Labs, technical schools and small packing shops own a collaborative arm but no hand that can hold a plastic bottle without crushing it. They order from a catalogue, fit the tool themselves and rarely have compressed air. They need a three-finger compliant gripper that picks up single bottles from the side. The wrist points along the bottle, and long bottles run past the wrist. The same hand must also pinch small parts between its fingertips.

If power fails, the grip must stay. A user must then be able to free the part by hand.

The maker is a small print and machining shop. Its printers run rigid filament only, it will pay for one mould at most, and one person assembles each gripper by hand.

| Need | Target or limit |
|---|---|
| Volume | 100 a year |
| Bottles | 65 to 72 mm across, axis parallel to the flange axis |
| Payload in the hand | 0.5 kg, with the arm accelerating at up to 1 g |
| Grip | 25 N from each side, 55 mm up the fingers from their roots |
| Parts pinched at the tips | 15 to 90 mm thick, up to 0.2 kg |
| Closing, fully open to fully closed | 3.5 s at most |
| Depth from the arm's mounting face | 130 mm at most |
| Mass | 0.65 kg at most |
| Knock | 100 N across the flange axis, 100 mm from the mounting face |
| Mounting | ISO 9409-1-50-4-M6, screws tightened to 8 N m |
| Supply and signals | 24 V, 1 A and RS-485 from the arm's M8 A-coded four-pole outlet |
| Surroundings | dry, dusty rooms, up to 40 °C |
| Cost of parts and labour | 450 euros at most |

The designer's answer:

**What the bottle asks of the hand**

I start with friction. A 0.5 kg bottle under gravity plus 1 g of acceleration pulls with 0.5 × 19.6 = 9.8 N. Two sides at 25 N and a friction of 0.7 hold 35 N. Elastomer relaxes, and I estimate about 24 N after that, so 25 N a side is a sound figure. At 55 mm up the fingers it means 1.38 N m at the roots of each side.

The wrist points along the bottle, so the fingers stand square to the flange axis and the bottle lies beside the neck. I count heights from the flange axis. The palm gets a saddle of 40 mm radius whose lowest line is at 39.5 mm. The neck's hub has a radius of 37.8 mm, so a long bottle clears it by 1.7 mm. The base is scalloped to a 72 mm waist for the same reason.

**Three fingers, two rows**

Two fingers stand on one side, 40 mm apart, and one on the other. Putting the single finger midway between the pair would balance a long bottle best. But the tips are 15 mm wide, and at that pitch the pair leaves 25 mm between them. The single tip would pass through and pinch nothing thin. I set it opposite the nearer finger of the pair. The price is a twist on long objects, because the far finger has no partner. How far a bottle turns is still to be worked out.

All three fingers are one design, because I have one mould. Each is a 3.6 mm band carrying eleven ribs and a wedge tip. Twelve slots of 1.7 mm let it bend, and a spine 5 mm wide and 8.5 mm deep crosses every slot to stiffen it. Rigid fingers with pads would need a differential to share load between the rows. These bend by about 4 mm at the rated grip, by estimate, and share it themselves. The printers can't run elastomer, so the fingers are moulded in TPU of 95 Shore A, in two halves that part on the middle plane. Slots and windows run straight across, in the direction the mould opens. An aluminium lever is moulded into each root, since the pivot and link need a hard seat.

**One motor for both sides**

A motor for each finger would add two gear motors of about 77 g. That takes a hand of nearly 0.58 kg to 0.73 kg, over the limit, and spends the cost target on motors. I use one 22 mm planetary gear motor, 12 V, 400 rpm and 0.07 N m.

Standing it along the flange axis costs depth: 50 mm of motor, 12 mm of shaft and 72 mm of palm make 134 mm against 130 allowed. So it lies across the base, between the heads of the flange screws. The hand then ends 114 mm from the mounting face.

Spur gears of 24 and 26 teeth, module 0.8, turn an M6 x 1 lead screw 20 mm away. The screw gets 0.07 × 26/24 × 0.95 = 0.072 N m. At an efficiency of 0.265 that gives 0.072 × 2π × 0.265 / 0.001 = 120 N. The guide rod's friction takes about 8 N, and I rate the slider at 110 N. The thread's lead angle is 3.4 degrees, so it locks itself and needs no brake.

How does the slider close fingers on both sides? A left-and-right-hand screw with two nuts would do it, but the screw sits at 35 mm from the mounting face and the finger rows at 58 and 98 mm. Arms that long would cock the nuts. Instead the slider swings a forked rocker that lies along the palm under the saddle. Three equal 45 mm links run from it to the levers. The slider pushes through two steel blocks on trunnions that cross the screw's axis, so the thrust doesn't tilt it.

The single finger starts 6.5 degrees further closed than the pair. Its crank is 6.3 mm against 8 mm, so it turns 30.2 degrees while they turn 36.4, and both sides end at nearly the same lean. The tips meet at 16.7 mm of the 18 mm stroke; the rest bends the fingers.

The weakest place is about a quarter of the way in. Blocks and pins pass on about 0.88 of the thrust, so 97 N acts on an effective arm of 22.8 mm and gives 2.21 N m at the rocker. There the two sides together turn 1.61 times as fast as the rocker, which leaves 1.37 N m a side, or 25 N at 55 mm. Nothing is left over at the rated thrust.

If the single finger stalls alone at the end of the stroke, its link takes far more. At the slider's peak of 120 N that is 120 × 0.88 × 25.7 mm over a 5 mm arm, about 540 N. The link is stainless, 4 by 2 mm, and sees 540 / 8 = 68 MPa. It is pushed, but Euler's buckling load is far off, at π² × 193,000 × 2.67 / 45² = 2,500 N. The crank pins are ground O1 tool steel; hardening isn't in the model yet and must be specified. The thrust bearing at the screw's tail is rated at 640 N static and sees about 130 at that peak.

**Printed housings that carry steel screws**

At 100 a year with one mould, which the fingers use, the base, neck, palm, cover, drive frame and rocker are printed in PETG. Milled aluminium would more than double the 126 g of base, neck and palm and exceed the mass limit. The rocker and drive frame are printed solid, and fits are reamed.

PETG creeps under a tight screw. An M6 at 8 N m pulls with about 6.7 kN, so each flange screw clamps a steel sleeve. The M3 screws between neck, base and palm have sleeves too, which run 1.5 mm into the next piece and serve as dowels.

The knock bends the neck where its wall is 2.2 mm: 100 N × 83 mm over a section modulus of 7,980 mm³ is about 1 MPa. The most loaded lid screw sees about 120 N.

**Leads, assembly and service**

The M8 socket sits in a pod that hangs from the neck's lid into a notch in the base. No lead therefore joins hand and base. Four cores run under the cover to a keyed plug on the board, and two more go to the motor. None crosses a moving joint. The board hangs under the drive frame with the motor bridge, transceiver, home switch and two Hall sensors that follow a magnet in the slider. The bridge runs the 12 V motor at half duty and limits it to 0.5 A.

The drive is built in the open, slid into the palm and held by four screws. The cover closes it. The fingers then swing into their pockets, link first, and two root pins go in, one for the pair and one for the single finger. The crank pins go in last through the far wall, and their pointed noses draw the links' eyes into line. The user bolts the bare base to the arm, sets the hand on it and tightens four screws from behind the lid. To change a finger, its crank pin is driven back out from under the cover, and then its root pin is taken out.

**Check against the brief**

- Bottles of 65 to 72 mm: met; the open fingers clear a 72 mm bottle in the saddle by 2.7 mm or more, and I estimate a firm grip from about 55 mm.
- Payload 0.5 kg: to be tested; for a load centred between the rows I estimate 24 N of hold after relaxation, against 9.8 N.
- Grip 25 N a side: to be tested; on paper the rated thrust just gives it, with no margin. The drive needs more thrust before release, from a stronger gear motor or a slower gear pair.
- Pinched parts: the tips open to about 105 mm. At 15 mm I expect over 9 N, enough for 0.2 kg; to be tested. A thin sheet gets only about 3 N.
- Closing: met, 18 mm at 6 mm/s is 3 s of the 3.5 allowed.
- Depth: met, 114 mm of 130.
- Mass: I budgeted 0.5 kg, and the pieces add up to nearer 0.58 kg. Under the limit, to be weighed.
- Knock: about 1 MPa in the neck; to be tested.
- Mounting: the hole pattern is met. At 8 N m a sleeve's end sees 6.7 kN / 26 mm², about 260 MPa, so the sleeves must be cold-drawn steel, which yields at 375 MPa or more.
- Supply and signals: met for the supply, since 0.5 A at half duty draws about 0.25 A from 24 V; RS-485 is to be tested on the arm.
- Grip without power: met by the screw; the user bends the fingers open to free a part. Pushing the single one back 8 mm takes about 50 N, by estimate; to be tried.
- Surroundings: the seams are rebated, but the gaps beside the fingers and the crank pins' two holes in the far wall stay open to dust; wipers and plugs have to be added. The regulator's tab may reach about 90 °C, so the frame is relieved 2.5 mm above the board there. PETG softens near 80 °C, so a cooler regulator is needed too; to be tested, warm and in dust.
- Volume: not shown. One mould serves the 300 fingers a year, but the hours for 600 prints and the assembly aren't worked out.
- Cost: not costed; parts and labour must be priced against the 450 euros. One motor, one finger design and printed housings serve it.

Two weak spots stay. The fingers yield but don't curl round the work. And if the near finger of the pair stalls alone at the end of the stroke, one pocket edge in the rocker reaches an estimated 16 to 18 MPa, about what the print bears across its layers. That edge must get thicker, or the current limit lower near the end of the stroke. That stall is the first thing I'd test.

design.py (build123d, millimetres) builds the pieces and their assembly, and ends with product, the parts list, where each made piece names the folder of its shop programs. Its other words: bodies: what moves as one, the first standing still; joins: how the copies of a body hold; joints: a tree, each at 0 in the pose drawn; loops: pins that close a linkage; couples: gears, screws, belts and cables; followers: pushed along until they touch; cables: drawn only; order: each copy with the way it comes from, and how far; show: about six seconds of the product at work; stands: false if it is held, hung or bolted down; mounted: what a wall, door or bench holds; along: threaded on before the wire is fixed; hosted: borne by the machine named in part_of; bends: pressed aside as the other moves; part_of: the larger machine; yearly: how many are made in a year; spec: the ratings, loads, sizes and flows of such a product; drives: what moves each axis; tools: tool points with their payload. Part 1 of 2:

FILE: design.py
"""Three-finger compliant gripper for a collaborative arm.

A gear motor in the base turns a lead screw. Its slider swings a forked rocker under the palm's saddle,
and three links close the elastomer fingers. The flange axis is y; heights count from that axis.
"""

from functools import cache
from math import acos, atan2, cos, degrees, hypot, radians, sin, sqrt, tan

from build123d import *


AXIS_Z = 41  # flange axis over the floor
LEAD_IN, BREAK = 0.4, 0.3  # chamfers at the mouths of bores; on small holes and the ends of pins
WALL = 2.5
SLIP = 0.25  # play a side between printed faces
PRESS = 0.03  # reamed seats in plastic are so much smaller than what they hold
KNURL_L = 3.5  # each pressed pin is knurled at the end that goes in last; it is drawn plain

# Compression sleeves carry each screw's preload past the plastic: bore, body, flange, flange's thickness
FLANGE_SLEEVE = (6.4, 9, 14, 1.2)  # black, and flush with the mounting face
M3_SLEEVE = (3.2, 4.5, 7, 0.8)
SLEEVE_LEAD = 0.2
SLEEVE_PILOT, SLEEVE_PLAY = 1.5, 0.03  # an M3 sleeve runs so far into the next piece, as its dowel

# Mounting face: ISO 9409-1-50-4-M6
FLANGE_PCD = 50
FLANGE_SCREW_L = 14
FLANGE_SCREW_OUT = 8
DOWEL_D, DOWEL_DEPTH = 6, 7

# Base and its lid
BASE_R, BASE_T, BASE_SEAM = 55, 19, 14
WAIST, SCALLOP_R, CORNER_R = 36, 110, 8
FRONT_EDGE, BACK_EDGE = 5, 3
BASE_WALL, FLOOR = 3, 6.6
LIP_T, LIP_H = 1.3, 1.8  # rebate of the seams
LID_UNDER = BASE_SEAM + 2.3
LID_SCREWS = [(45, 15), (-47, -5), (-32, -29), (32, -29)]  # a 10 mm bit holder passes the palm; the second makes way for the socket
LID_CLAMP, LID_SCREW_L = 3, 10
INSERT_D, INSERT_L, BOSS_R = 4, 5.7, 4  # M3 heat-set inserts

# Cover: it shuts the hand's underside, and keeps the flange screws in the base
COVER_Y, COVER_R, COVER_T = 9.8, 36, 1.2
TROUGH_R, TROUGH_FROM, TROUGH_TO = 12.8, -40.5, 32.6  # round the motor and its gear
LANE_Z, BAY_Y, BAY_W, BAY_L = -19, 3, 16.6, 16  # room for the leads, and for the socket's tail
COVER_SCREWS, COVER_BOSS_R, COVER_SCREW_L = [(-33, 19), (33, -19)], 2.8, 6.5
TAPPING_HOLE, TAPPING_PILOT = 2.4, 1.75

# Tool socket (M8, IEC 61076-2-104) and its flared nut
PORT_Y, PORT_ANGLE = 10, 12
PORT_FACE = 55
PORT_PANEL, PORT_THREAD, PORT_PITCH, PORT_HEX = 3, 10, 0.75, 12
POD_Y, POD_W, POD_FROM = 2.4, 18, 46  # it hangs from the lid into a notch of the base, so that no lead joins the two
NUT_FOOT, NUT_RIM, NUT_L, NUT_LAND, NUT_SINK = 13, 16.5, 5.5, 1, 0.5
SPANNER_PITCH, SPANNER_HOLE, SPANNER_DEPTH = 13.2, 1.2, 1  # two holes in its face for a pin spanner

# Neck and hub
NECK_R, NECK_WAIST, NECK_SEAM, HUB_R = 36.3, 35.6, 33, 37.8
NECK_BORE, NECK_FILLET, HUB_BACK, HUB_EDGE = 33.4, 3.5, 51, 6
HUB_SCREWS, HUB_SCREW_L = [(x, z) for x in (-24.5, 24.5) for z in (-16, 16)], 16
HUB_FACE = NECK_SEAM + LIP_H  # where the neck's lugs meet the hub's bosses
NECK_LUG_T = 5.2

# Palm
PALM_Y, PALM_W = 42, 72
SADDLE_R, SADDLE_Z = 40, 79.5
BELLY_R, BELLY_EDGE, SOFT_EDGE = 73, 13, 1
SPARE_CORNER = 26  # the corner that carries no finger is rounded off
SHOULDER_ANGLE, SHOULDER = 24, 2.5  # slope, and height over the root pins
SHOULDER_T, NEAR_WALL, PALM_WALL = 9, 3.4, 2.2
LUG_R = 6.6
PIN_X, PIN_Z = 45, 45.3
ROWS = (58, 98)  # middle planes of the fingers
ROOT_PIN_D = 3.97  # runs in the bushes, tight in the lugs
SINGLE_PIN_L = 2 * (ROWS[0] - PALM_Y)
PULL_THREAD, PULL_PITCH, PULL_DEPTH, PULL_DRILLED = 2, 0.4, 4, 5.5  # the hole in the single pin's end
SINGLE_LEAD = 6.5  # the single finger stands so much further closed than the pair

# Finger: x to its back, z along it, origin on the root pin
FINGER_W, FINGER_PLAY = 24, 0.4
BOW, SKEW = 350, 3  # radius of the finger's curve; the ribs lean against it
BAND_X, BAND_T, BAND_EDGE = -11, 3.6, 1.6
RIDGE_W, RIDGE_H, RIDGE_TOP, RIDGE_FOOT, RIDGE_SUNK = 15, 1, 2.6, 4.2, 0.6
NOTCH_R, NOTCH_W, NOTCH_DEPTH = 4.5, 1.8, 1.2  # they waist the ridges' track at each thick rib
RIB_FRONT, RIB_BACK, RIB_W, RIB_CORNER, RIB_EDGE = -8, 14.5, 23.4, 6.5, 0.5
RIB_NECK_W = 8
FIRST_SLOT, SLOT_W, RIB_PITCH, THICK_PITCH = 8.3, 1.7, 6, 8
SLOTS = [FIRST_SLOT + k * RIB_PITCH + k // 4 * (THICK_PITCH - RIB_PITCH) for k in range(12)]
CORE_X, CORE_L = 1.5, 8.5  # the spine that runs through the slots
CORE_W, CORE_CORNER = 5, 1.5
TIP_R, TIP_ANGLE = 38, 36.5
TIP_WIDTHS = (FINGER_W, 22.4, 19.2, 15)
TIP_RIDGES = (8, 16, 24, 32)  # degrees along the tip's curve
TIP_ROWS = [  # z, front, back, width, radius
    (0, -10.4, 13.2, 22.6, 9),
    (6, -10.6, 8.8, 21, 6.5),
    (13, -12, 2.8, 18.4, 4.5),
    (18.5, -14.1, -3, 15.8, 3.2),
    (22, -15.6, -8.8, 14, 2.2),
    (23.9, -16.2, -13.4, 12.4, 1.2),
]
WINDOWS = [
    [(-5.8, 6), (-4.9, 2.3), (7.2, 3), (3.6, 8.2)],
    [(-7.4, 12), (-6.4, 8.7), (1.3, 11), (-1.2, 14)],
    [(-9.6, 17.2), (-7.8, 14.4), (-3.2, 16.2), (-6.3, 18.9)],
]
# The root is round about the pin, so that no gap opens over the palm as the finger closes
TOE_R, TOE_ANGLE = 15, 10
HEEL_R, HEEL_ANGLE, HEEL_BOTTOM, HEEL_PLAY = 13.7, 38, -6.4, 0.4
ROOT_HOLLOW = [(-14.4, 4.2), (-10.6, 11), (-12.6, 13.4)]  # the blend from toe to band is deepened for the saddle's lip
POCKET_FRONT, SHOULDER_END = -15.4, 16.5

# Lever: its head is primed, and the finger is moulded round it
LEVER_L, LEVER_W, LEVER_END, KNUCKLE_R = 10, 10, 3.5, 5
LEVER_LOBES, LOBE_R, LOBE_HOLE = [(-7.5, 2), (7.5, 2)], 3, 3.5
FORK_SLOT, FORK_DEPTH = 3, 7
BUSH_D, BUSH_L = 5.5, 4
BUSH_SEAT, LEVER_HOLE = 5.48, 2.98  # reamed, for the bushes and the link pin

# Rocker and links
ROCKER_Z, ROCKER_R = 22, 11
ROCKER_Y, ROCKER_END, ROCKER_FLOAT = 26.7, 104.5, 0.5
PRONG_L, PRONG_ROOT, PRONG_TIP, FORK_END = 27.5, 15, 10.6, 44.5
PRONG_FROM, PRONG_BACK = 15, 3.2  # the prongs part and taper so far from the axle; the side that carries the grip is so much wider
TRACK_FROM, TRACK_FLOAT = 15.4, 0.25  # the tracks are round at their inner ends, and open at the prongs' tips
PAIR_CRANK, SINGLE_CRANK = 8, 6.3  # the single finger starts further closed and turns less
LINK_L, LINK_T, LINK_W, LINK_EYE, LINK_SLOT = 45, 2, 4, 3, 2.6  # so long that the cranks stay far from dead centre
EYE_PLAY, SLOT_MOUTH, SLOT_LEAD = 0.4, 5, 0.8
MOUTH_FROM, MOUTH_ARC = {-1: 110, 1: -50}, 42  # degrees round the axle, by side: between the stiffeners a pocket is flared only where its eye comes in
SWING_SPARE = (2, 5)  # degrees that a link is free beyond its open and its closed place
EYE_WAY = 25  # degrees round the saddle's centre, until an eye is clear of the rocker
KEEL_R, KEEL_L, STIFFENER_L = 12.7, 16, 6
STIFFENERS = [  # first angle, arc, radius and length of each, clear of the links, the belly and the neck's bore
    (10, 30, 14, STIFFENER_L),
    (150, 35, 15.5, STIFFENER_L),
    (185, 115, KEEL_R, KEEL_L),
]
STIFFENER_FOOT, STIFFENER_RAMPS = 10, (8, 20)  # the near ramp is short, to clear the hub's back
LINK_PIN_D, LINK_HOLE = 3, 3.03
CRANK_PIN_L, PIN_GRIP = 57, 6  # PIN_GRIP: reamed length to each side of a link
NOSE_D, NOSE_L, PIN_WAY = 1, 4, 3.4  # a crank pin's nose draws in an eye that lies 1.3 off its line
AXLE_D, AXLE_LEAD, AXLE_SEAT, AXLE_HOLE = 4.98, 1, 4.97, 5.03  # it stands still: pressed into the drive frame, slipped into the palm
AXLE_BUSH = (5, 7, 5)  # bore, outside, length

# Lead screw and slider
STROKE = 18
SCREW_Y, SCREW_D, SCREW_PITCH = 35, 6, 1  # level with the flange axis
SCREW_BEARING, SCREW_SHOULDER = (4, 9, 4, 5.6), 7.2  # 684: bore, outside, width, inner ring
THRUST_BEARING, THRUST_WASHER_T, THRUST_POCKET = (4, 9, 4), 1.2, 10  # F4-9M; the screw centres it, clear of the pocket's side
JOURNAL_D, SCREW_RELIEF, SCREW_THREAD_END, SCREW_TAIL, SCREW_END = 4, 4.6, 15, -29, 30.6
TAIL_D = 3.98  # the tail slips through the thrust bearing's shaft washer, so that no fitting force passes the balls
THREAD_CHAMFER = 0.6
CLIP_GROOVE, CLIP_GROOVE_W, CLIP_T = 3.2, 0.64, 0.6  # DIN 6799
SHAFT_FLAT, FLAT_L = 3.5, 7.2
GUIDE_Z, GUIDE_D, GUIDE_HOLE = -10, 4, 4.1
SLIDER_L, SLIDER_W, SLIDER_TOP, SLIDER_BOTTOM, SLIDER_CORNER = 11, 9, 5, -15.2, 1
RAMP_L, RAMP_ANGLE = 2.5, 30
TRUNNION_D, TRUNNION_L = 3.97, 2.3  # on the screw's axis, so that the thrust doesn't cock the slider
BLOCK_L, BLOCK_W, BLOCK_T, BLOCK_CORNER, BLOCK_HOLE, BLOCK_PLAY = 8, 6, 2.4, 0.5, 4.03, 0.2  # one in each prong's track
MAGNET_X, MAGNET_Y, MAGNET_D, MAGNET_T, MAGNET_HOLE = 2.4, -1.4, 4, 2, 4.05

# Gear motor (22 mm planetary) and spur gears
MOTOR_X, MOTOR_Y = 19, 15
MOTOR_D, MOTOR_GEARBOX_L, MOTOR_CAN_L = 22, 18.1, 32
MOTOR_BOSS, MOTOR_SEAT, MOTOR_PCD, MOTOR_SHAFT_L, MOTOR_TAG = 12, 12.1, 17, 12, 7.2
MOTOR_SCREW_HOLE = 2.9  # ISO 273 medium for M2.5: the boss alone locates the motor
MODULE, MOTOR_TEETH, SCREW_TEETH, BACKLASH = 0.8, 24, 26, 0.06
GEAR_X, GEAR_HUB_D, GEAR_HUB_L, GEAR_W, GEAR_BORE = 22.8, 10, 3.8, 3, 4.01
SET_SCREW_D, SET_SCREW_PITCH, SET_SCREW_L = 2, 0.4, 3

# Drive frame and board
BRIDGE_Y, FRAME_Y, FRAME_END = 18, 26.4, 41.5
BRIDGE_Z, BRIDGE_W, CHEEK_TOP, FOOT_R = 12.3, 41, 20, 3.8
CHEEK_STOP, CHEEK_IN, CHEEK_OUT = 15.3, 16.6, 22  # the cheeks stop the slider 0.8 beyond each end of its stroke
FORK_WAY = [(CHEEK_STOP, -8), (CHEEK_IN, -6.5), (CHEEK_IN, 5), (12.5, 14)]  # half of the room between the cheeks; the fork is still free at the stops
BACK_WAY = [(CHEEK_IN, 0), (CHEEK_IN, 13), (13.5, CHEEK_TOP)]  # the cheek on the closing side makes room for the prongs' backs
TAIL_OUT, TAIL_H = 27, 15  # the boss of the screw's fixed end
RELIEF_Y, RELIEF_H = 37.5, 2.5  # the cheeks clear the board's regulator
BOARD_Z, BOARD_T, BOARD_W, BOARD_Y, BOARD_END = -22, 1.6, 42, 18.5, 47.5  # BOARD_Z: its upper face
BOARD_SCREWS, BOARD_SCREW_L = [(-18, 32), (18, 32)], 8
BOARD_CORNER, BOARD_PILOT_DEPTH = 2, 7
BOARD_SHIM = 0.5  # chosen in steps of 0.1, so that the slider presses the switch by 0.6 to 0.7
SWITCH_X, SWITCH_Y, SWITCH_PINS, SWITCH_HOLE = -10.8, 35.5, (-5.08, 0, 5.08), 1.4
SWITCH_PRESSED, SWITCH_PLUNGER = 0.6, -1.5
HALL_X, HALL_Y = (2.3, 9.5), 32  # the two sensors follow the magnet from where the slider leaves the home switch
SUPPLY_X, MOTOR_PLUG_X, SOCKET_Y = -5.5, 5.5, 24.8  # JST PH, side entry; SOCKET_Y: the row of pins
PH_PITCH = 2

OPEN_X = -STROKE / 2  # the slider, fingers open
ARM_ANGLE = degrees(atan2(-ROCKER_Z, OPEN_X))
AXLE_L = PALM_Y + PALM_W - BRIDGE_Y
FOOT_END = HUB_FACE - NECK_LUG_T
FLANGE_SEAT = FLANGE_SCREW_L - FLANGE_SCREW_OUT - FLANGE_SLEEVE[3]
# Lengths of the sleeves under their flanges
LID_SLEEVE_L, HUB_SLEEVE_L = LID_CLAMP + SLEEVE_PILOT, HUB_FACE - FRAME_Y + SLEEVE_PILOT
SWING = 2 * degrees(atan2(STROKE / 2, ROCKER_Z))
FINGERS = [(-1, ROWS[0]), (-1, ROWS[1]), (1, ROWS[0])]  # side of the palm, middle plane
DOWELS = [(0, side * FLANGE_PCD / 2) for side in (-1, 1)]
FLANGE_SCREWS = [(x * FLANGE_PCD / sqrt(8), z * FLANGE_PCD / sqrt(8)) for x in (-1, 1) for z in (-1, 1)]
MOTOR_SCREWS = [(y * MOTOR_PCD / sqrt(8), z * MOTOR_PCD / sqrt(8)) for y in (-1, 1) for z in (-1, 1)]
LEVER = Vector(0, 0, -LEVER_L)
X, Y, Z = Vector(1, 0, 0), Vector(0, 1, 0), Vector(0, 0, 1)
STANDING = (Align.CENTER, Align.CENTER, Align.MIN)


# Places


def across(y):
    """The plane square to the flange axis at y, with x and z as its axes. Its normal points to the flange."""
    return Plane.XZ.offset(-y)


def aim(point, way):
    """Stands a piece's z axis along way."""
    return Location(Plane(point, x_dir=Y if abs(way.X) > 0.5 else X, z_dir=way))


def radial(x, z):
    """In a sketch square to the flange axis: x points away from that axis."""
    return Location((x, z), degrees(atan2(z, x)))


def fan(y, angle):
    """A plane through the rocker's axle: x points outward at that angle, y along the axle."""
    return Plane(Pos(0, y, ROCKER_Z) * Rot(0, -angle, 0))


def shoulder(side, y=0):
    """On the root pin of that side: z square to the palm's shoulder, x outward."""
    return Location((side * PIN_X, y, PIN_Z), (0, 0, 90 - 90 * side)) * Rot(0, SHOULDER_ANGLE, 0)


def finger_place(side, y=0, closed=0):
    return shoulder(side, y) * Rot(0, -closed - SINGLE_LEAD * (side > 0), 0)


def lever_pin(side, y=0, closed=0):
    return (finger_place(side, y, closed) * Pos(LEVER)).position


def crank_pin(side, y=0):
    """Where the links of that side meet the rocker, fingers open."""
    crank = SINGLE_CRANK if side > 0 else PAIR_CRANK
    reach = lever_pin(side) - Z * ROCKER_Z
    turn = atan2(reach.Z, reach.X) - acos((reach.length**2 + crank**2 - LINK_L**2) / (2 * reach.length * crank))
    return Vector(crank * cos(turn), y, ROCKER_Z + crank * sin(turn))


def link_angle(side):
    run = lever_pin(side) - crank_pin(side)
    return degrees(atan2(run.Z, run.X))


def link_place(side, y):
    return Location(across(y + LINK_T / 2)) * Pos(crank_pin(side).X, crank_pin(side).Z) * Rot(0, 0, link_angle(side))


def station(s):
    """On the finger's curve, s from the root pin, z along it."""
    return Rot(0, SKEW, 0) * Pos(-BOW, 0, 0) * Rot(0, -degrees(s / BOW), 0) * Pos(BOW, 0, 0)


def rib_place(s):
    return station(s) * Rot(0, -SKEW, 0)


def tip_station(angle):
    """On the middle of the band, where it curls in to the tip."""
    return station(SLOTS[-1] + SLOT_W / 2) * Pos(BAND_X - TIP_R, 0, 0) * Rot(0, -angle, 0) * Pos(TIP_R, 0, 0)


def port(r):
    """On the socket's axis, r from the flange axis, z outward."""
    return Location((0, PORT_Y, 0), (0, PORT_ANGLE - 90, 0)) * Pos(0, 0, r)


# Shared sketches and cutters


def half_section(*points):
    """The section of a round piece, as (radius, z), to be revolved about z."""
    with BuildSketch(Plane.XZ) as section:
        Polygon(*points, align=None)
    return section.sketch


def bore(d, depth, lead=LEAD_IN):
    """A hole from z = 0 down, with its lead-in."""
    with BuildPart() as cutter:
        revolve(half_section((0, 0), (d / 2 + lead, 0), (d / 2, -lead), (d / 2, -depth), (0, -depth)), Axis.Z)
    return cutter.part


@cache
def base_outline(inset=0):
    with BuildSketch() as outline:
        Circle(BASE_R - inset)
        with Locations((0, WAIST + SCALLOP_R), (0, -WAIST - SCALLOP_R)):
            Circle(SCALLOP_R + inset, mode=Mode.SUBTRACT)
        fillet([v for v in outline.vertices() if abs(v.Y) > WAIST / 2], CORNER_R - inset)
    return outline.sketch


def dee(front, back, width, front_r, back_r):
    """A section of the finger: nearly square at the band, round at the back."""
    with BuildSketch() as section:
        with Locations(((front + back) / 2, 0)):
            Rectangle(back - front, width)
        fillet(section.vertices().group_by(Axis.X)[-1], back_r)
        fillet(section.vertices().group_by(Axis.X)[0], front_r)
    return section.sketch


@cache
def base_skin():
    with BuildPart() as skin:
        extrude(across(0) * base_outline(), BASE_T, Y)
        fillet(skin.edges().group_by(Axis.Y)[0], FRONT_EDGE)
        fillet(skin.edges().group_by(Axis.Y)[-1], BACK_EDGE)
    return skin.part


def cover_body(inset, top):
    """The cover's outside, or with an inset the room in it, up to y = top."""
    with BuildPart() as body:
        with BuildSketch(across(COVER_Y + inset)):
            Circle(COVER_R - inset)
            with Locations(*[radial(x, z) for x, z in COVER_SCREWS]):
                SlotCenterPoint((-COVER_BOSS_R, 0), (0, 0), 2 * (COVER_BOSS_R + SLIP + COVER_T - inset))
            with Locations((TROUGH_FROM + inset, LANE_Z + inset)):
                RectangleRounded(COVER_R, -LANE_Z, 3 - inset, align=Align.MIN)
            add(base_outline(BASE_WALL + SLIP + inset), mode=Mode.INTERSECT)
        extrude(amount=top - COVER_Y - inset, dir=Y)
        with Locations(aim((TROUGH_FROM + inset, MOTOR_Y, 0), X)):
            Cylinder(TROUGH_R - inset, TROUGH_TO - TROUGH_FROM - 2 * inset, align=STANDING)
        with Locations(port(POD_FROM - SLIP) * Pos(0, BAY_Y + inset - PORT_Y, 0)):  # open toward the pod
            Box(BAY_W - 2 * inset, BASE_T, BAY_L - inset, align=(Align.CENTER, Align.MIN, Align.MAX))
        split(bisect_by=across(top), keep=Keep.TOP)
    return body.part


def pod_block(play=0):
    with BuildPart() as block:
        with Locations(port(POD_FROM - play) * Pos(0, POD_Y - play - PORT_Y, 0)):
            Box(POD_W + 2 * play, BASE_T - POD_Y, BASE_T, align=(Align.CENTER, Align.MIN, Align.MIN))
    return block.part


def insert_hole():
    """From z = 0 down: the sleeve's pilot, then the insert's seat."""
    with BuildPart() as cutter:
        add(bore(M3_SLEEVE[1] + SLEEVE_PLAY, SLEEVE_PILOT, BREAK))
        add(bore(INSERT_D, SLEEVE_PILOT + INSERT_L + 1.2, 0.1))
    return cutter.part


def crescent(wall, height, near_wall=0):
    """The palm's body, or with a wall the room in it, up to that height over the root pins."""
    with BuildPart() as body:
        with BuildSketch(Plane.YZ) as section:
            with Locations((PALM_Y + near_wall, SADDLE_Z - BELLY_R + wall)):
                Rectangle(PALM_W - wall - near_wall, BELLY_R - SADDLE_R - 2 * wall, align=Align.MIN)
            fillet(section.vertices().group_by(Axis.Y)[0], BELLY_EDGE - wall)
            fillet(section.vertices().group_by(Axis.Y)[-1], SOFT_EDGE)
        revolve(axis=Axis((0, 0, SADDLE_Z), Y), revolution_arc=80)
        mirror(about=Plane.YZ)
        for side in (-1, 1):
            split(bisect_by=Plane(shoulder(side)).offset(height), keep=Keep.BOTTOM)
        end = (shoulder(1) * Pos(SHOULDER_END, 0, SHOULDER)).position.X
        with BuildSketch():
            with Locations((end - SPARE_CORNER, PALM_Y + PALM_W - SPARE_CORNER + WALL)):
                Rectangle(2 * SPARE_CORNER, 2 * SPARE_CORNER, align=Align.MIN)
                Circle(SPARE_CORNER - wall + 1, mode=Mode.SUBTRACT)
        extrude(amount=SADDLE_Z, mode=Mode.SUBTRACT)
    return body.part




def make_base():
    with BuildPart() as base:
        add(base_skin())
        split(bisect_by=across(BASE_SEAM), keep=Keep.TOP)
        chamfer(base.edges().group_by(Axis.Y)[-1], 0.25)
        extrude(across(BASE_SEAM) * base_outline(BASE_WALL - LIP_T), LIP_H, Y)
        chamfer(base.edges().group_by(Axis.Y)[-1], LEAD_IN)
        # A thick floor, with a seat for each flange screw's sleeve
        extrude(across(FLOOR) * base_outline(BASE_WALL), BASE_T, Y, mode=Mode.SUBTRACT)
        with BuildSketch(across(FLANGE_SEAT)):
            for x, z in FLANGE_SCREWS:
                SlotCenterPoint((x, z * 0.75), (x, z), FLANGE_SLEEVE[2] + 2 * SLIP)
        extrude(amount=FLOOR, dir=Y, mode=Mode.SUBTRACT)
        with Locations(*[aim((x, FLANGE_SEAT, z), Y) for x, z in FLANGE_SCREWS]):
            add(bore(FLANGE_SLEEVE[1] - PRESS, FLANGE_SEAT), mode=Mode.SUBTRACT)
        with Locations(*[aim((x, FLOOR, z), Y) for x, z in DOWELS]):
            Cylinder(DOWEL_D / 2 + 2, DOWEL_DEPTH + 1.6 - FLOOR, align=STANDING)
        with Locations(*[aim((x, 0, z), -Y) for x, z in DOWELS]):
            add(bore(DOWEL_D, DOWEL_DEPTH, BREAK), mode=Mode.SUBTRACT)
        # Bosses for the lid's screws, each tied to the wall
        with BuildSketch(across(FLOOR)):
            with Locations(*[radial(x, z) for x, z in LID_SCREWS]):
                SlotCenterPoint((BOSS_R, 0), (0, 0), 2 * BOSS_R + 1)
            add(base_outline(BASE_WALL - LIP_T), mode=Mode.INTERSECT)
        extrude(amount=BASE_SEAM - FLOOR, dir=Y)
        with Locations(*[aim((x, BASE_SEAM, z), Y) for x, z in LID_SCREWS]):
            add(insert_hole(), mode=Mode.SUBTRACT)
        # Room for the hand's cover, and the notch for its socket
        add(cover_body(-BREAK, FLOOR + 1), mode=Mode.SUBTRACT)
        add(pod_block(SLIP), mode=Mode.SUBTRACT)
        with Locations(port(POD_FROM) * Pos(0, BAY_Y - BREAK - PORT_Y, 0)):
            Box(BAY_W + 2 * BREAK, BASE_T, 2, align=(Align.CENTER, Align.MIN, Align.CENTER), mode=Mode.SUBTRACT)
    return base.part


def make_cover():
    with BuildPart() as cover:
        add(cover_body(0, BASE_SEAM))
        add(cover_body(COVER_T, MOTOR_Y - SLIP), mode=Mode.SUBTRACT)
        with Locations(*[aim((x, COVER_Y + COVER_T, z), Y) for x, z in COVER_SCREWS]):
            Hole(TAPPING_HOLE / 2, COVER_T)
    return cover.part


def make_neck():
    lip_r = NECK_BORE + LIP_T
    with BuildPart() as neck:
        add(base_skin())
        split(bisect_by=across(BASE_SEAM), keep=Keep.BOTTOM)
        chamfer(neck.edges().group_by(Axis.Y)[0], 0.25)
        with BuildSketch():
            with BuildLine():
                Polyline((NECK_WAIST, LID_UNDER + 1), (NECK_WAIST - 1, LID_UNDER), (0, LID_UNDER), (0, HUB_FACE), (lip_r - LEAD_IN, HUB_FACE),
                         (lip_r, HUB_FACE - LEAD_IN), (lip_r, NECK_SEAM), (NECK_R - 0.25, NECK_SEAM), (NECK_R, NECK_SEAM - 0.25))
                TangentArc((NECK_WAIST, LID_UNDER + 1), (NECK_R, NECK_SEAM - 0.25), tangent=(0, 1))
            make_face()
        revolve(axis=Axis.Y)
        with BuildPart():  # the fillet at the neck's foot runs out at the waist
            with BuildSketch():
                with Locations((NECK_WAIST + NECK_FILLET, BASE_T + NECK_FILLET)):
                    Rectangle(NECK_FILLET + 1, NECK_FILLET + 1, align=Align.MAX)
                    Circle(NECK_FILLET, mode=Mode.SUBTRACT)
            revolve(axis=Axis.Y)
            extrude(across(BASE_SEAM) * base_outline(BACK_EDGE), NECK_SEAM, Y, mode=Mode.INTERSECT)
        # The lid is solid but for a groove over the base's lip, and a relief over the motor's terminals
        with BuildSketch(across(BASE_SEAM)):
            add(base_outline(BASE_WALL - LIP_T - SLIP))
            add(base_outline(BASE_WALL + SLIP), mode=Mode.SUBTRACT)
            with BuildSketch():
                Rectangle(36, 2 * BASE_R)
                with Locations((TROUGH_FROM + COVER_T, 0)):
                    Rectangle(COVER_R, 2 * (TROUGH_R - COVER_T), align=(Align.MIN, Align.CENTER))
                add(base_outline(BASE_WALL), mode=Mode.INTERSECT)
        extrude(amount=LID_UNDER - BASE_SEAM, dir=Y, mode=Mode.SUBTRACT)
        with Locations(aim((0, BASE_SEAM, 0), -Y)):
            add(bore(2 * NECK_BORE, NECK_SEAM), mode=Mode.SUBTRACT)
        with Locations(aim((0, MOTOR_Y, 0), -X)):  # clear of the motor's rear bearing
            Cylinder(4.2, NECK_BORE + 0.5, align=STANDING, mode=Mode.SUBTRACT)
        # The socket's pod: a flat seat for the nut, a closed hole, and a hexagon pocket against turning
        with BuildPart():
            add(pod_block())
            add(base_skin(), mode=Mode.INTERSECT)
            with Locations(port(PORT_FACE)):
                Cylinder(NUT_FOOT / 2 + BREAK, PORT_PANEL, align=(Align.CENTER, Align.CENTER, Align.MAX))
        with BuildSketch(Plane(port(PORT_FACE - PORT_PANEL))):
            RegularPolygon(PORT_HEX / 2 + 0.15, 6, major_radius=False)
        extrude(amount=POD_FROM + PORT_PANEL - PORT_FACE - 1, mode=Mode.SUBTRACT)
        with Locations(port(POD_FROM) * Rot(180, 0, 0)):
            add(bore(PORT_THREAD + 0.2, BASE_T, BREAK), mode=Mode.SUBTRACT)
        with BuildSketch(Plane(port(POD_FROM))):  # the socket's way in, under the lid
            RegularPolygon(PORT_HEX / 2 + 0.15, 6, major_radius=False)
        extrude(amount=NECK_BORE - POD_FROM - 2, mode=Mode.SUBTRACT)
        # Bosses that locate the cover
        with Locations(*[aim((x, COVER_Y + COVER_T, z), Y) for x, z in COVER_SCREWS]):
            add(plain_pin(2 * COVER_BOSS_R, LID_UNDER - COVER_Y - COVER_T))
        with Locations(*[aim((x, COVER_Y + COVER_T, z), -Y) for x, z in COVER_SCREWS]):
            add(bore(TAPPING_PILOT, COVER_SCREW_L - COVER_T + 0.8, BREAK), mode=Mode.SUBTRACT)
        # Lugs, clamped between the drive frame and the hub
        with BuildSketch(across(HUB_FACE)):
            with Locations(*[radial(x, z) for x, z in HUB_SCREWS]):
                SlotCenterPoint((2, 0), (0, 0), 2 * BOSS_R)
            Circle(NECK_BORE + LEAD_IN, mode=Mode.INTERSECT)
        extrude(amount=NECK_LUG_T)
        with Locations(*[aim((x, FOOT_END, z), -Y) for x, z in HUB_SCREWS]):
            add(bore(M3_SLEEVE[1] + SLEEVE_PLAY, NECK_LUG_T, BREAK), mode=Mode.SUBTRACT)
        with Locations(*[aim((x, BASE_SEAM + LID_CLAMP, z), Y) for x, z in LID_SCREWS]):
            add(bore(M3_SLEEVE[1] - PRESS, LID_CLAMP, BREAK), mode=Mode.SUBTRACT)
            Cylinder(M3_SLEEVE[2] / 2 + SLIP, BASE_T, align=STANDING, mode=Mode.SUBTRACT)
    return neck.part


def make_palm():
    half = FINGER_W / 2 + FINGER_PLAY
    far = PALM_Y + PALM_W
    rebate = NECK_BORE + LIP_T + SLIP
    lugs = [(-1, PALM_Y, ROWS[0] - half), (-1, ROWS[0] + half, ROWS[1] - half), (-1, ROWS[1] + half, far), (1, PALM_Y, ROWS[0] - half), (1, ROWS[0] + half, PALM_Y + SINGLE_PIN_L + WALL)]
    with BuildPart() as palm:
        add(crescent(0, SHOULDER))
        for side in (-1, 1):
            top = Plane(shoulder(side)).offset(SHOULDER)
            rim = [e for e in palm.edges() if all(abs(top.to_local_coords(e @ t).Z) < 0.01 for t in (0, 0.5, 1))]
            fillet(rim, 0.5)
        for side, start, end in lugs:
            with BuildPart() as lug:
                with Locations(aim((side * PIN_X, start, PIN_Z), Y)):
                    Cylinder(LUG_R, end - start, align=STANDING)
                fillet(lug.edges().filter_by(GeomType.CIRCLE), SOFT_EDGE)
        # The hub flares from the neck into the palm's side
        with BuildSketch() as hub:
            with BuildLine():
                Polyline((HUB_R, PALM_Y - 0.5), (HUB_R, HUB_BACK), (0, HUB_BACK), (0, NECK_SEAM), (NECK_R - 0.25, NECK_SEAM), (NECK_R, NECK_SEAM + 0.25))
                TangentArc((NECK_R, NECK_SEAM + 0.25), (HUB_R, PALM_Y - 0.5), tangent=(0.05, 1))
            make_face()
            fillet(hub.vertices().group_by(Axis.Y)[-1].sort_by(Axis.X)[-1], HUB_EDGE)
        revolve(axis=Axis.Y)
        # Rooms
        add(crescent(PALM_WALL, SHOULDER - SHOULDER_T, NEAR_WALL), mode=Mode.SUBTRACT)
        with BuildPart(mode=Mode.SUBTRACT):  # the shoulder that carries no finger is a shell
            add(crescent(PALM_WALL, SHOULDER - WALL, NEAR_WALL))
            with Locations((0, lugs[-1][2] + WALL, 0)):
                Box(BELLY_R, PALM_W, SADDLE_Z, align=Align.MIN, mode=Mode.INTERSECT)
        with BuildSketch():
            Polygon((0, NECK_SEAM), (rebate + 0.3, NECK_SEAM), (rebate, NECK_SEAM + 0.3), (rebate, HUB_FACE + SLIP), (NECK_BORE, HUB_FACE + SLIP),
                    (NECK_BORE, HUB_BACK - WALL - 1.5), (NECK_BORE - 1.5, HUB_BACK - WALL), (0, HUB_BACK - WALL), align=None)
        revolve(axis=Axis.Y, mode=Mode.SUBTRACT)
        with Locations(aim((0, HUB_BACK - WALL, ROCKER_Z), Y)):  # the rocker's keel passes the hub's back and turns in it
            Cylinder(KEEL_R + ROCKER_FLOAT, ROWS[0] - HUB_BACK + WALL, align=STANDING, mode=Mode.SUBTRACT)
        # A pocket for each finger's root; its round back runs along the belly, as the finger swings in
        heel = hypot(PIN_X, SADDLE_Z - PIN_Z) + HEEL_R + HEEL_PLAY
        for side, y in FINGERS:
            with BuildSketch(Plane(shoulder(side, y)).offset(-SHOULDER_T - 1)):
                with Locations((POCKET_FRONT, 0)):
                    Rectangle(KNUCKLE_R + 2 - POCKET_FRONT, 2 * half, align=(Align.MIN, Align.CENTER))
            extrude(amount=SHOULDER_T + SHOULDER + 2, mode=Mode.SUBTRACT)
            with BuildSketch(Plane((0, y, SADDLE_Z), x_dir=X * side * cos(radians(10)) - Z * sin(radians(10)), z_dir=Z * cos(radians(10)) + X * side * sin(radians(10)))):
                add(dee(heel - HEEL_R - KNUCKLE_R, heel, 2 * half - 0.2, 0.5, half - 0.3))
            revolve(axis=Axis((0, 0, SADDLE_Z), Y * side), revolution_arc=42, mode=Mode.SUBTRACT)
        with Locations(aim((-PIN_X, PALM_Y, PIN_Z), -Y)):
            add(bore(ROOT_PIN_D - PRESS, PALM_W, BREAK), mode=Mode.SUBTRACT)
        with Locations(aim((PIN_X, PALM_Y, PIN_Z), -Y)):
            add(bore(ROOT_PIN_D - PRESS, SINGLE_PIN_L + 1.4, BREAK), mode=Mode.SUBTRACT)
        # Bosses for the four hub screws; the upper two run on into the belly
        for x, z in HUB_SCREWS:
            with BuildSketch(across(HUB_FACE)):
                with Locations(radial(x, z)):
                    SlotCenterPoint((2, 0), (0, 0), 2 * BOSS_R)
                Circle(rebate + BREAK, mode=Mode.INTERSECT)
            extrude(amount=(HUB_BACK + WALL if z > 0 else HUB_BACK - WALL) - HUB_FACE, dir=Y)
        with Locations(*[aim((x, HUB_FACE, z), -Y) for x, z in HUB_SCREWS]):
            add(insert_hole(), mode=Mode.SUBTRACT)
        # A pad in the far side takes the rocker's axle; the crank pins go in through it
        pad = ROCKER_END + ROCKER_FLOAT
        with BuildPart():
            with Locations(aim((0, pad, ROCKER_Z), Y)):
                Box(2 * ROCKER_R, 2 * ROCKER_Z, far - pad, align=STANDING)
            add(crescent(WALL / 2, SHOULDER), mode=Mode.INTERSECT)
        with Locations(aim((0, pad, ROCKER_Z), -Y)):
            add(bore(AXLE_HOLE, far - pad, AXLE_LEAD), mode=Mode.SUBTRACT)
        with Locations(*[aim(crank_pin(side, far), Y) for side in (-1, 1)]):
            add(bore(PIN_WAY, far - pad), mode=Mode.SUBTRACT)
    return palm.part


def make_rocker():
    """Drawn as it lies with the fingers open."""
    arm, gap, back = Location((0, ROCKER_Z), ARM_ANGLE), SLIDER_W / 2 + SLIP, PRONG_ROOT / 2 + PRONG_BACK
    axle = Axis((0, 0, ROCKER_Z), -Y)
    with BuildPart() as rocker:
        # The fork straddles the slider, with a track for a block inside each prong
        with BuildSketch(across(ROCKER_Y)) as prong:
            with Locations(arm):
                Polygon((0, -PRONG_ROOT / 2), (PRONG_FROM, -PRONG_ROOT / 2), (PRONG_L, -PRONG_TIP / 2), (PRONG_L, PRONG_TIP / 2), (PRONG_FROM, back), (0, back), align=None)
            fillet(prong.vertices().sort_by(Axis.Y)[:2], SOFT_EDGE)
        extrude(amount=FORK_END - ROCKER_Y, dir=Y)
        with BuildSketch(across(SCREW_Y)):
            with Locations(arm * Pos(PRONG_FROM, 0)):
                Rectangle(PRONG_L, 2 * PRONG_ROOT, align=(Align.MIN, Align.CENTER))
        extrude(amount=gap, both=True, mode=Mode.SUBTRACT)
        with BuildSketch(across(SCREW_Y)):
            with Locations(arm * Pos(TRACK_FROM, 0)):
                SlotOverall(PRONG_L, BLOCK_W + BLOCK_PLAY, align=(Align.MIN, Align.CENTER))
            with Locations(arm * Pos(PRONG_L, 0)):  # lead-in
                Rectangle(*[(BLOCK_W + BLOCK_PLAY + 2 * LEAD_IN) / sqrt(2)] * 2, rotation=45)
        extrude(amount=SLIDER_W / 2 + BLOCK_T + TRACK_FLOAT, both=True, mode=Mode.SUBTRACT)
        with Locations(aim((0, ROCKER_Y, ROCKER_Z), Y)):
            add(plain_pin(2 * ROCKER_R, ROCKER_END - ROCKER_Y, LEAD_IN))
        # Two stiffeners and a keel bridge the plane where two links' pockets meet
        near, far = STIFFENER_RAMPS
        for start, arc, r, length in STIFFENERS:
            flat = length / 2
            with BuildSketch(fan(ROWS[0], start)):
                Polygon((STIFFENER_FOOT, -flat - near), (r, -flat), (r, flat), (STIFFENER_FOOT, flat + far), align=None)
            revolve(axis=axle, revolution_arc=arc)
        # A pocket for each link, wide enough for its swing, under a flared mouth
        for side, y in FINGERS:
            pin, lie = crank_pin(side), link_angle(side)
            outward = degrees(atan2(pin.Z - ROCKER_Z, pin.X))
            with BuildSketch(across(y)):
                with Locations((pin.X, pin.Z)):
                    Circle(LINK_EYE + EYE_PLAY)
                    for turn in (lie + SWING_SPARE[0], lie - SWING / 2, lie - SWING - SWING_SPARE[1]):
                        Rectangle(2 * ROCKER_R, LINK_W + 0.7, rotation=turn, align=(Align.MIN, Align.CENTER))
                    if side < 0:  # the pair's eyes break through the rim; under the single one's it runs on
                        Rectangle(2 * ROCKER_R, 2 * LINK_EYE + 0.7, rotation=outward, align=(Align.MIN, Align.CENTER))
                with BuildLine(mode=Mode.PRIVATE) as way:  # the eye comes in as its finger does, round the saddle's centre
                    CenterArc((0, SADDLE_Z), hypot(pin.X, pin.Z - SADDLE_Z), degrees(atan2(pin.Z - SADDLE_Z, pin.X)), side * EYE_WAY)
                SlotArc(way.line.edge(), 2 * LINK_EYE + 0.6)
                with Locations((0, ROCKER_Z)):  # open to the axle, so that no thin skin is left over it
                    Rectangle(SINGLE_CRANK, LINK_W + 0.4, rotation=outward if side > 0 else 90, align=(Align.MIN, Align.CENTER))
            extrude(amount=LINK_SLOT / 2, both=True, mode=Mode.SUBTRACT)
            with BuildSketch(fan(y, MOUTH_FROM[side])):
                with Locations((ROCKER_R, 0)):
                    Polygon((0, -SLOT_MOUTH / 2), (0, SLOT_MOUTH / 2), (-SLOT_LEAD, LINK_SLOT / 2 - 0.1), (-SLOT_LEAD, 0.1 - LINK_SLOT / 2), align=None)
            revolve(axis=axle, revolution_arc=MOUTH_ARC if y == ROWS[0] else 360, mode=Mode.SUBTRACT)
        # A bush in each end; the crank pins' holes are reamed beside the links, and relieved elsewhere
        for y, way in ((ROCKER_Y, -Y), (ROCKER_END, Y)):
            with Locations(aim((0, y, ROCKER_Z), way)):
                add(bore(AXLE_BUSH[1] - PRESS, AXLE_BUSH[2]), mode=Mode.SUBTRACT)
                add(bore(AXLE_BUSH[0] + 2 * SLIP, ROCKER_END - ROCKER_Y), mode=Mode.SUBTRACT)
        for side in (-1, 1):
            with Locations(aim(crank_pin(side, ROCKER_END), Y)):
                add(bore(LINK_PIN_D - PRESS, ROCKER_END - ROCKER_Y, BREAK), mode=Mode.SUBTRACT)
            for start, end in ((ROCKER_Y, ROWS[0] - PIN_GRIP), (ROWS[0] + PIN_GRIP, ROWS[1] - PIN_GRIP)):
                with Locations(aim(crank_pin(side, start), Y)):
                    Cylinder(PIN_WAY / 2 - 0.1, end - start, align=STANDING, mode=Mode.SUBTRACT)
    return rocker.part


def make_drive_frame():
    bottom = BOARD_Z + BOARD_SHIM
    way = [(CHEEK_STOP, bottom), *FORK_WAY, (FORK_WAY[-1][0], CHEEK_TOP)]
    with BuildPart() as frame:
        # Two cheeks, and a bridge in front of the rocker that holds its axle
        with BuildSketch(across(FRAME_Y)):
            Polygon(*way[::-1], (CHEEK_OUT, bottom), (CHEEK_OUT, CHEEK_TOP), align=None)
            mirror(about=Plane.YZ)
            Polygon((0, 0), *BACK_WAY, (0, CHEEK_TOP), align=None, mode=Mode.SUBTRACT)
            with Locations((-TAIL_OUT, 0)):
                Rectangle(TAIL_OUT - CHEEK_IN - 1, TAIL_H, align=(Align.MIN, Align.CENTER))
        extrude(amount=FRAME_END - FRAME_Y, dir=Y)
        with Locations((0, RELIEF_Y, BOARD_Z)):
            Box(2 * TAIL_OUT, FRAME_END, RELIEF_H, align=(Align.CENTER, Align.MIN, Align.MIN), mode=Mode.SUBTRACT)
        with BuildSketch(across(BRIDGE_Y)):
            Polygon((-BRIDGE_W / 2, BRIDGE_Z), (BRIDGE_W / 2, BRIDGE_Z), (BRIDGE_W / 2, CHEEK_TOP), (0, ROCKER_Z + 5), (-BRIDGE_W / 2, CHEEK_TOP), align=None)
            with Locations((0, ROCKER_Z)):
                Circle(AXLE_BUSH[1] / 2 + WALL)
        extrude(amount=FRAME_Y - BRIDGE_Y, dir=Y)
        # Feet, with the sleeves that dowel the frame to the palm; the notches behind them take the neck's lugs
        with BuildSketch(across(FRAME_Y)):
            for x, z in HUB_SCREWS:
                with Locations((x, z)):
                    SlotCenterPoint((-x / abs(x), 0), (0, 0), 2 * FOOT_R)
        extrude(amount=FOOT_END - FRAME_Y, dir=Y)
        with BuildSketch(across(FOOT_END)):
            with Locations(*HUB_SCREWS):
                Circle(BOSS_R + SLIP)
        extrude(amount=FRAME_END - FRAME_Y, dir=Y, mode=Mode.SUBTRACT)
        with Locations(*[aim((x, FRAME_Y, z), -Y) for x, z in HUB_SCREWS]):
            add(bore(M3_SLEEVE[1] - PRESS, FOOT_END - FRAME_Y, BREAK), mode=Mode.SUBTRACT)
        # Motor plate
        with BuildSketch(Plane.YZ.offset(MOTOR_X)):
            with Locations((MOTOR_Y, 0)):
                Circle(MOTOR_D / 2)
                Rectangle(FRAME_Y - MOTOR_Y, MOTOR_D, align=(Align.MIN, Align.CENTER))
        extrude(amount=CHEEK_OUT - MOTOR_X)
        with Locations(aim((MOTOR_X, MOTOR_Y, 0), -X)):
            add(bore(MOTOR_SEAT, CHEEK_OUT - MOTOR_X, BREAK), mode=Mode.SUBTRACT)
        with BuildSketch(Plane.YZ.offset(MOTOR_X)):
            with Locations(*[(MOTOR_Y + y, z) for y, z in MOTOR_SCREWS]):
                Circle(MOTOR_SCREW_HOLE / 2)
        extrude(amount=CHEEK_OUT - MOTOR_X, mode=Mode.SUBTRACT)
        # The grip's thrust goes into the thrust bearing at the screw's tail; both radial bearings have end play
        for out, side, shoulder_l in ((CHEEK_OUT, X, CHEEK_OUT), (TAIL_OUT, -X, SCREW_BEARING[2] + 2 * SLIP)):
            with Locations(aim(side * out + Y * SCREW_Y, side)):
                add(bore(SCREW_BEARING[1] - PRESS, SCREW_BEARING[2] + SLIP), mode=Mode.SUBTRACT)
                add(bore(SCREW_SHOULDER, shoulder_l), mode=Mode.SUBTRACT)
            with Locations(aim(side * CHEEK_OUT + Vector(0, SCREW_Y, GUIDE_Z), side)):
                add(bore(GUIDE_D - PRESS, CHEEK_OUT, BREAK), mode=Mode.SUBTRACT)
        with Locations(aim((-CHEEK_IN, SCREW_Y, 0), X)):
            add(bore(THRUST_POCKET, THRUST_BEARING[2], BREAK), mode=Mode.SUBTRACT)
            add(bore(JOURNAL_D + 1, TAIL_OUT), mode=Mode.SUBTRACT)
        # The axle's seat, a hole to drive the lower crank pin out, and pilot holes for the board's screws
        with Locations(aim((0, BRIDGE_Y, ROCKER_Z), -Y)):
            add(bore(AXLE_SEAT, FRAME_Y - BRIDGE_Y), mode=Mode.SUBTRACT)
        with Locations(aim(crank_pin(1, BRIDGE_Y), -Y)):
            Hole(LINK_PIN_D / 2, FRAME_Y - BRIDGE_Y)
        with Locations(*[aim((x, y, bottom), -Z) for x, y in BOARD_SCREWS]):
            add(bore(TAPPING_PILOT, BOARD_PILOT_DEPTH, BREAK), mode=Mode.SUBTRACT)
    return frame.part




def lever_outline():
    with BuildSketch() as outline:
        with Locations(*LEVER_LOBES):
            Circle(LOBE_R)
        with Locations((0, -LEVER_L)):
            Circle(LEVER_END)
        (x, z), flank = LEVER_LOBES[1], lever_flank()
        corners = [(x, z + LOBE_R), Vector(x, z) + flank * LOBE_R, Vector(0, -LEVER_L) + flank * LEVER_END]
        Polygon(*[(-u, v) for u, v, *_ in corners], *[(u, v) for u, v, *_ in corners[::-1]], align=None)
    return outline.sketch


def lever_flank():
    """The normal of the flank that runs from the lever's end to its rear lobe."""
    run = Vector(LEVER_LOBES[1]) + Y * LEVER_L
    turn = atan2(run.Y, run.X) - acos((LEVER_END - LOBE_R) / run.length)
    return Vector(cos(turn), sin(turn))


@cache
def lever_blank():
    with BuildPart() as blank:
        extrude(Plane.XZ * lever_outline(), LEVER_W / 2, Y, both=True)
        with Locations(aim(Y * 0, Y)):
            Cylinder(KNUCKLE_R, FINGER_W)
    return blank.part


def lobe_holes():
    with BuildPart() as holes:
        with Locations(*[aim((x, 0, z), Y) for x, z in LEVER_LOBES]):
            Cylinder(LOBE_HOLE / 2, LEVER_W)
    return holes.part


@cache
def make_lever():
    """The finger's elastomer runs through the holes in its lobes."""
    with BuildPart() as lever:
        add(lever_blank())
        add(lobe_holes(), mode=Mode.SUBTRACT)
        with Locations(LEVER + Z * (FORK_DEPTH - LEVER_END)):
            Box(4 * KNUCKLE_R, FORK_SLOT, 2 * FORK_DEPTH, align=(Align.CENTER, Align.CENTER, Align.MAX), mode=Mode.SUBTRACT)
        for way in (Y, -Y):
            with Locations(aim(way * (FINGER_W / 2), way)):
                add(bore(BUSH_SEAT, FINGER_W / 2, BREAK), mode=Mode.SUBTRACT)
            with Locations(aim(LEVER + way * (LEVER_W / 2), way)):
                add(bore(LEVER_HOLE, LEVER_W / 2, BREAK), mode=Mode.SUBTRACT)
    return lever.part


@cache
def finger_rib(t):
    """It hangs on the band by a neck, a thick one by its whole width."""
    with BuildPart() as rib:
        extrude(dee(RIB_FRONT, RIB_BACK, RIB_W, RIB_CORNER, RIB_W / 2 - 0.2), t / 2, both=True)
        fillet(rib.edges().filter_by(Axis.Z, reverse=True), RIB_EDGE)
        with Locations((BAND_X, 0, 0)):
            Box(RIB_FRONT - BAND_X + RIB_CORNER, RIB_W - 0.4 if t > RIB_PITCH else RIB_NECK_W, t - 2 * RIB_EDGE - 0.2, align=(Align.MIN, Align.CENTER, Align.CENTER))
    return rib.part

@cache
def finger_body():
    """The finger with the lever's room still filled."""
    track, top = SLOTS[0] + RIB_PITCH / 2, SLOTS[-1] + SLOT_W / 2
    ribs = [((a + b) / 2, b - a - SLOT_W) for a, b in zip(SLOTS, SLOTS[1:])]  # middle, thickness
    bow_axis = Axis((station(0) * Pos(-BOW, 0, 0)).position, -Y)
    with BuildPart() as finger:
        # The band, curling in and narrowing at the tip
        with BuildSketch(*[Plane(station(s)) for s in (SHOULDER, SLOTS[3], SLOTS[7], top)]):
            with Locations((BAND_X, 0)):
                RectangleRounded(BAND_T, FINGER_W, BAND_EDGE)
        loft()
        with BuildPart() as curl:
            for k, width in enumerate(TIP_WIDTHS):
                with BuildSketch(Plane(tip_station(TIP_ANGLE * k / (len(TIP_WIDTHS) - 1)))):
                    RectangleRounded(BAND_T, width, BAND_EDGE)
            loft()
            fillet(curl.faces().sort_by(Axis.Z)[-1].edges(), SOFT_EDGE)
        # Ridges on the gripping face, one over each slot but the lowest, in a sunk track
        with BuildSketch(Plane(station(track))):
            with Locations((BAND_X - BAND_T / 2 + RIDGE_SUNK, 0)):
                Rectangle(BAND_T, RIDGE_W, align=(Align.MAX, Align.CENTER))
        revolve(axis=bow_axis, revolution_arc=degrees((top - track) / BOW), mode=Mode.SUBTRACT)
        ridges = [(station(s) * Pos(BAND_X, 0, 0), RIDGE_W) for s in SLOTS[1:]]
        ridges += [(tip_station(a), RIDGE_W - 3 * a / TIP_ANGLE) for a in TIP_RIDGES]
        for place, width in ridges:
            with BuildSketch(Plane(place * Rot(90, 0, 90))):
                Trapezoid(RIDGE_FOOT, BAND_T / 2 + RIDGE_H, degrees(atan2(BAND_T + 2 * RIDGE_H, RIDGE_FOOT - RIDGE_TOP)), align=(Align.CENTER, Align.MIN))
            extrude(amount=width / 2, both=True)
        with BuildSketch(*[Plane(station(s) * Pos(BAND_X - BAND_T / 2 + NOTCH_DEPTH, 0, 0) * Rot(0, -90, 0)) for s, t in ribs if t > RIB_PITCH]):
            with Locations(*[(0, side * (RIDGE_W / 2 - NOTCH_W + NOTCH_R)) for side in (-1, 1)]):
                Circle(NOTCH_R)
            Rectangle(2 * NOTCH_R, RIDGE_W + 0.4, mode=Mode.INTERSECT)
        extrude(amount=BAND_T, mode=Mode.SUBTRACT)
        # Ribs
        for s, t in ribs:
            with Locations(rib_place(s)):
                add(finger_rib(round(t, 1)))
        # Foot, into which the lowest rib merges, and the spine
        with Locations(rib_place(SLOTS[0]) * Pos(BAND_X, 0, 0)):
            Box(RIB_FRONT - BAND_X + RIB_CORNER / 2, RIB_W - 1.4, 1.5 * RIB_PITCH, align=(Align.MIN, Align.CENTER, Align.CENTER))
        extrude(dee(BAND_X, HEEL_R - SLIP, RIB_W - 0.4, 0.5, RIB_W / 2 - 0.4), SLOTS[0] - SLOT_W / 2, Z)
        with BuildSketch(*[Plane(rib_place(s)) for s in SLOTS]):
            with Locations((CORE_X, 0)):
                RectangleRounded(CORE_L, CORE_W, CORE_CORNER)
        extrude(amount=SLOT_W / 2 + RIB_EDGE, both=True)
        # Heel and toe
        with BuildPart():
            with BuildSketch(Plane(Rot(0, HEEL_ANGLE, 0))):
                add(dee(1, HEEL_R, RIB_W, 0.2, RIB_W / 2 - 0.2))
            revolve(axis=Axis(Y * 0, -Y), revolution_arc=HEEL_ANGLE + 15)
            split(bisect_by=Plane.XY.offset(HEEL_BOTTOM))
        with BuildSketch(Plane.XZ):
            Circle(TOE_R)
            Polygon((0, 0), (0, SLOTS[0] - SLOT_W), (-2 * TOE_R, SLOTS[0] - SLOT_W), (-2 * TOE_R, -2 * TOE_R * tan(radians(TOE_ANGLE))), align=None, mode=Mode.INTERSECT)
        extrude(amount=RIB_W / 2, both=True)
        with BuildSketch(Plane.XZ):
            with BuildLine():
                (x0, z0), (x1, z1), (x2, z2) = ROOT_HOLLOW
                Spline((x0, z0), (x1, z1), (x2, z2), tangents=((1, 1), (-2, 1)))
                Polyline((x2, z2), (-2 * TOE_R, z2), (-2 * TOE_R, z0), (x0, z0))
            make_face()
        extrude(amount=FINGER_W, both=True, mode=Mode.SUBTRACT)
        # Wedge tip with three windows
        loft([Plane(rib_place(top)).offset(z) * dee(a, b, width, 0.6, r) for z, a, b, width, r in TIP_ROWS])
        with BuildSketch(Plane(rib_place(top) * Rot(90, 0, 0))) as windows:
            for corners in WINDOWS:
                Polygon(*corners, align=None)
            fillet(windows.vertices(), 0.8)
        extrude(amount=FINGER_W, both=True, mode=Mode.SUBTRACT)
    return finger.part


def make_finger():
    with BuildPart() as finger:
        add(finger_body())
        add(lever_blank(), mode=Mode.SUBTRACT)
        add(lobe_holes())
    return finger.part


# Metal pieces


def plain_pin(d, length, c=BREAK):
    with BuildPart() as pin:
        Cylinder(d / 2, length, align=STANDING)
        chamfer(pin.edges().filter_by(GeomType.CIRCLE), c)
    return pin.part


def make_pair_pin():
    return plain_pin(ROOT_PIN_D, PALM_W)


def make_crank_pin():
    r = LINK_PIN_D / 2
    with BuildPart() as pin:
        revolve(half_section((0, 0), (r - BREAK, 0), (r, BREAK), (r, CRANK_PIN_L - NOSE_L), (NOSE_D / 2, CRANK_PIN_L), (0, CRANK_PIN_L)), Axis.Z)
    return pin.part


def make_link_pin():
    return plain_pin(LINK_PIN_D, LEVER_W)


def make_guide_rod():
    return plain_pin(GUIDE_D, 2 * CHEEK_OUT)


def make_single_pin():
    """Tapped in its outer end, to be pulled."""
    with BuildPart() as pin:
        add(plain_pin(ROOT_PIN_D, SINGLE_PIN_L))
        core = (PULL_THREAD - PULL_PITCH) / 2
        revolve(half_section((0, 0), (PULL_THREAD / 2, 0), (PULL_THREAD / 2, PULL_DEPTH), (core, PULL_DEPTH), (core, PULL_DRILLED), (0, PULL_DRILLED + 0.6 * core)), Axis.Z, mode=Mode.SUBTRACT)
    return pin.part


def make_rocker_axle():
    with BuildPart() as axle:
        Cylinder(AXLE_D / 2, AXLE_L, align=STANDING)
        chamfer(axle.edges().group_by(Axis.Z)[0], BREAK)
        chamfer(axle.edges().group_by(Axis.Z)[-1], AXLE_LEAD)
    return axle.part


def sleeve(sizes, length):
    """Its flange stands on z = 0, its body points to -z."""
    inside, outside, flange, t = sizes
    with BuildPart() as bush:
        revolve(half_section((inside / 2, -length), (outside / 2 - SLEEVE_LEAD, -length), (outside / 2, SLEEVE_LEAD - length), (outside / 2, 0), (flange / 2, 0), (flange / 2, t), (inside / 2, t)), Axis.Z)
    return bush.part


def make_flange_sleeve():
    return sleeve(FLANGE_SLEEVE, FLANGE_SEAT)


def make_lid_sleeve():
    return sleeve(M3_SLEEVE, LID_SLEEVE_L)


def make_hub_sleeve():
    return sleeve(M3_SLEEVE, HUB_SLEEVE_L)


def make_lead_screw():
    """Along z, with the middle of its thread at the origin."""
    with BuildPart() as screw:
        with Locations((0, 0, SCREW_TAIL)):
            add(plain_pin(TAIL_D, -SCREW_TAIL))
        add(plain_pin(JOURNAL_D, SCREW_END))
        with Locations((0, 0, -SCREW_THREAD_END)):
            add(plain_pin(SCREW_D, 2 * SCREW_THREAD_END, THREAD_CHAMFER))  # M6 x 1
        with Locations((0, 0, -CHEEK_IN)):
            Cylinder(SCREW_RELIEF / 2, CHEEK_IN + CHEEK_OUT - SCREW_BEARING[2], align=STANDING)
        with BuildSketch(Plane.XY.offset(CHEEK_OUT), Plane.XY.offset(-TAIL_OUT - CLIP_GROOVE_W)):  # grooves of the E-clips
            Circle(SCREW_D / 2)
            Circle(CLIP_GROOVE / 2, mode=Mode.SUBTRACT)
        extrude(amount=CLIP_GROOVE_W, mode=Mode.SUBTRACT)
        with Locations((SHAFT_FLAT - JOURNAL_D / 2, 0, SCREW_END - FLAT_L)):
            Box(JOURNAL_D, JOURNAL_D, 2 * FLAT_L, align=(Align.MIN, Align.CENTER, Align.MIN), mode=Mode.SUBTRACT)
    return screw.part


def slider_outline():
    """Seen along the trunnions; the ramp at its foot presses the home switch."""
    x, rise = SLIDER_L / 2, RAMP_L * tan(radians(RAMP_ANGLE))
    with BuildSketch() as outline:
        Polygon((RAMP_L - x, SLIDER_BOTTOM), (x, SLIDER_BOTTOM), (x, SLIDER_TOP), (-x, SLIDER_TOP), (-x, SLIDER_BOTTOM + rise), align=None)
        fillet(outline.vertices().group_by(Axis.Y)[-1], SLIDER_CORNER)
    return outline.sketch


def make_slider():
    """x along the lead screw, origin on its axis."""
    with BuildPart() as slider:
        extrude(Plane.XZ * slider_outline(), SLIDER_W / 2, Y, both=True)
        with Locations(aim(-Y * (SLIDER_W / 2 + TRUNNION_L), Y)):
            add(plain_pin(TRUNNION_D, SLIDER_W + 2 * TRUNNION_L))
        for d, z in ((SCREW_D, 0), (GUIDE_HOLE, GUIDE_Z)):  # the M6 x 1 thread, and the guide
            with Locations(aim((SLIDER_L / 2, 0, z), X)):
                add(bore(d, SLIDER_L, BREAK), mode=Mode.SUBTRACT)
        with Locations(aim((MAGNET_X, MAGNET_Y, SLIDER_BOTTOM), -Z)):
            add(bore(MAGNET_HOLE, MAGNET_T, BREAK), mode=Mode.SUBTRACT)
    return slider.part


def make_block():
    with BuildPart() as block:
        with BuildSketch():
            RectangleRounded(BLOCK_L, BLOCK_W, BLOCK_CORNER)
        extrude(amount=BLOCK_T)
        with Locations((0, 0, BLOCK_T)):
            add(bore(BLOCK_HOLE, BLOCK_T, BREAK), mode=Mode.SUBTRACT)
    return block.part


def spur_gear(teeth):
    """Hub first along z; the set screw comes from +x. Involute teeth of 20 degrees."""
    pitch_r = MODULE * teeth / 2
    base_r, root_r, tip_r = pitch_r * cos(radians(20)), pitch_r - 1.25 * MODULE, pitch_r + MODULE

    def flank(r, way):
        pressure = acos(min(base_r / r, 1))
        half = (radians(180 / teeth) - BACKLASH / pitch_r) / 2 + tan(radians(20)) - radians(20) - tan(pressure) + pressure
        return (r * cos(half), way * r * sin(half))

    with BuildSketch() as tooth:
        with BuildLine():
            for way in (-1, 1):
                Polyline((0, 0), flank(base_r, way))
                ThreePointArc(flank(base_r, way), flank(pitch_r, way), flank(tip_r, way))
            ThreePointArc(flank(tip_r, -1), (tip_r, 0), flank(tip_r, 1))
        make_face()
    with BuildPart() as gear:
        with BuildSketch(Plane.XY.offset(GEAR_HUB_L)):
            Circle(root_r)
            with PolarLocations(0, teeth):
                add(tooth.sketch)
        extrude(amount=GEAR_W)
        Cylinder(GEAR_HUB_D / 2, GEAR_HUB_L, align=STANDING)
        with Locations(Rot(180, 0, 0)):
            add(bore(GEAR_BORE, GEAR_HUB_L + GEAR_W, BREAK), mode=Mode.SUBTRACT)
        with Locations(aim((0, 0, GEAR_HUB_L / 2), X)):
            Cylinder(SET_SCREW_D / 2, GEAR_HUB_D, align=STANDING, mode=Mode.SUBTRACT)
    return gear.part


def make_motor_gear():
    return spur_gear(MOTOR_TEETH)


def make_screw_gear():
    return spur_gear(SCREW_TEETH)
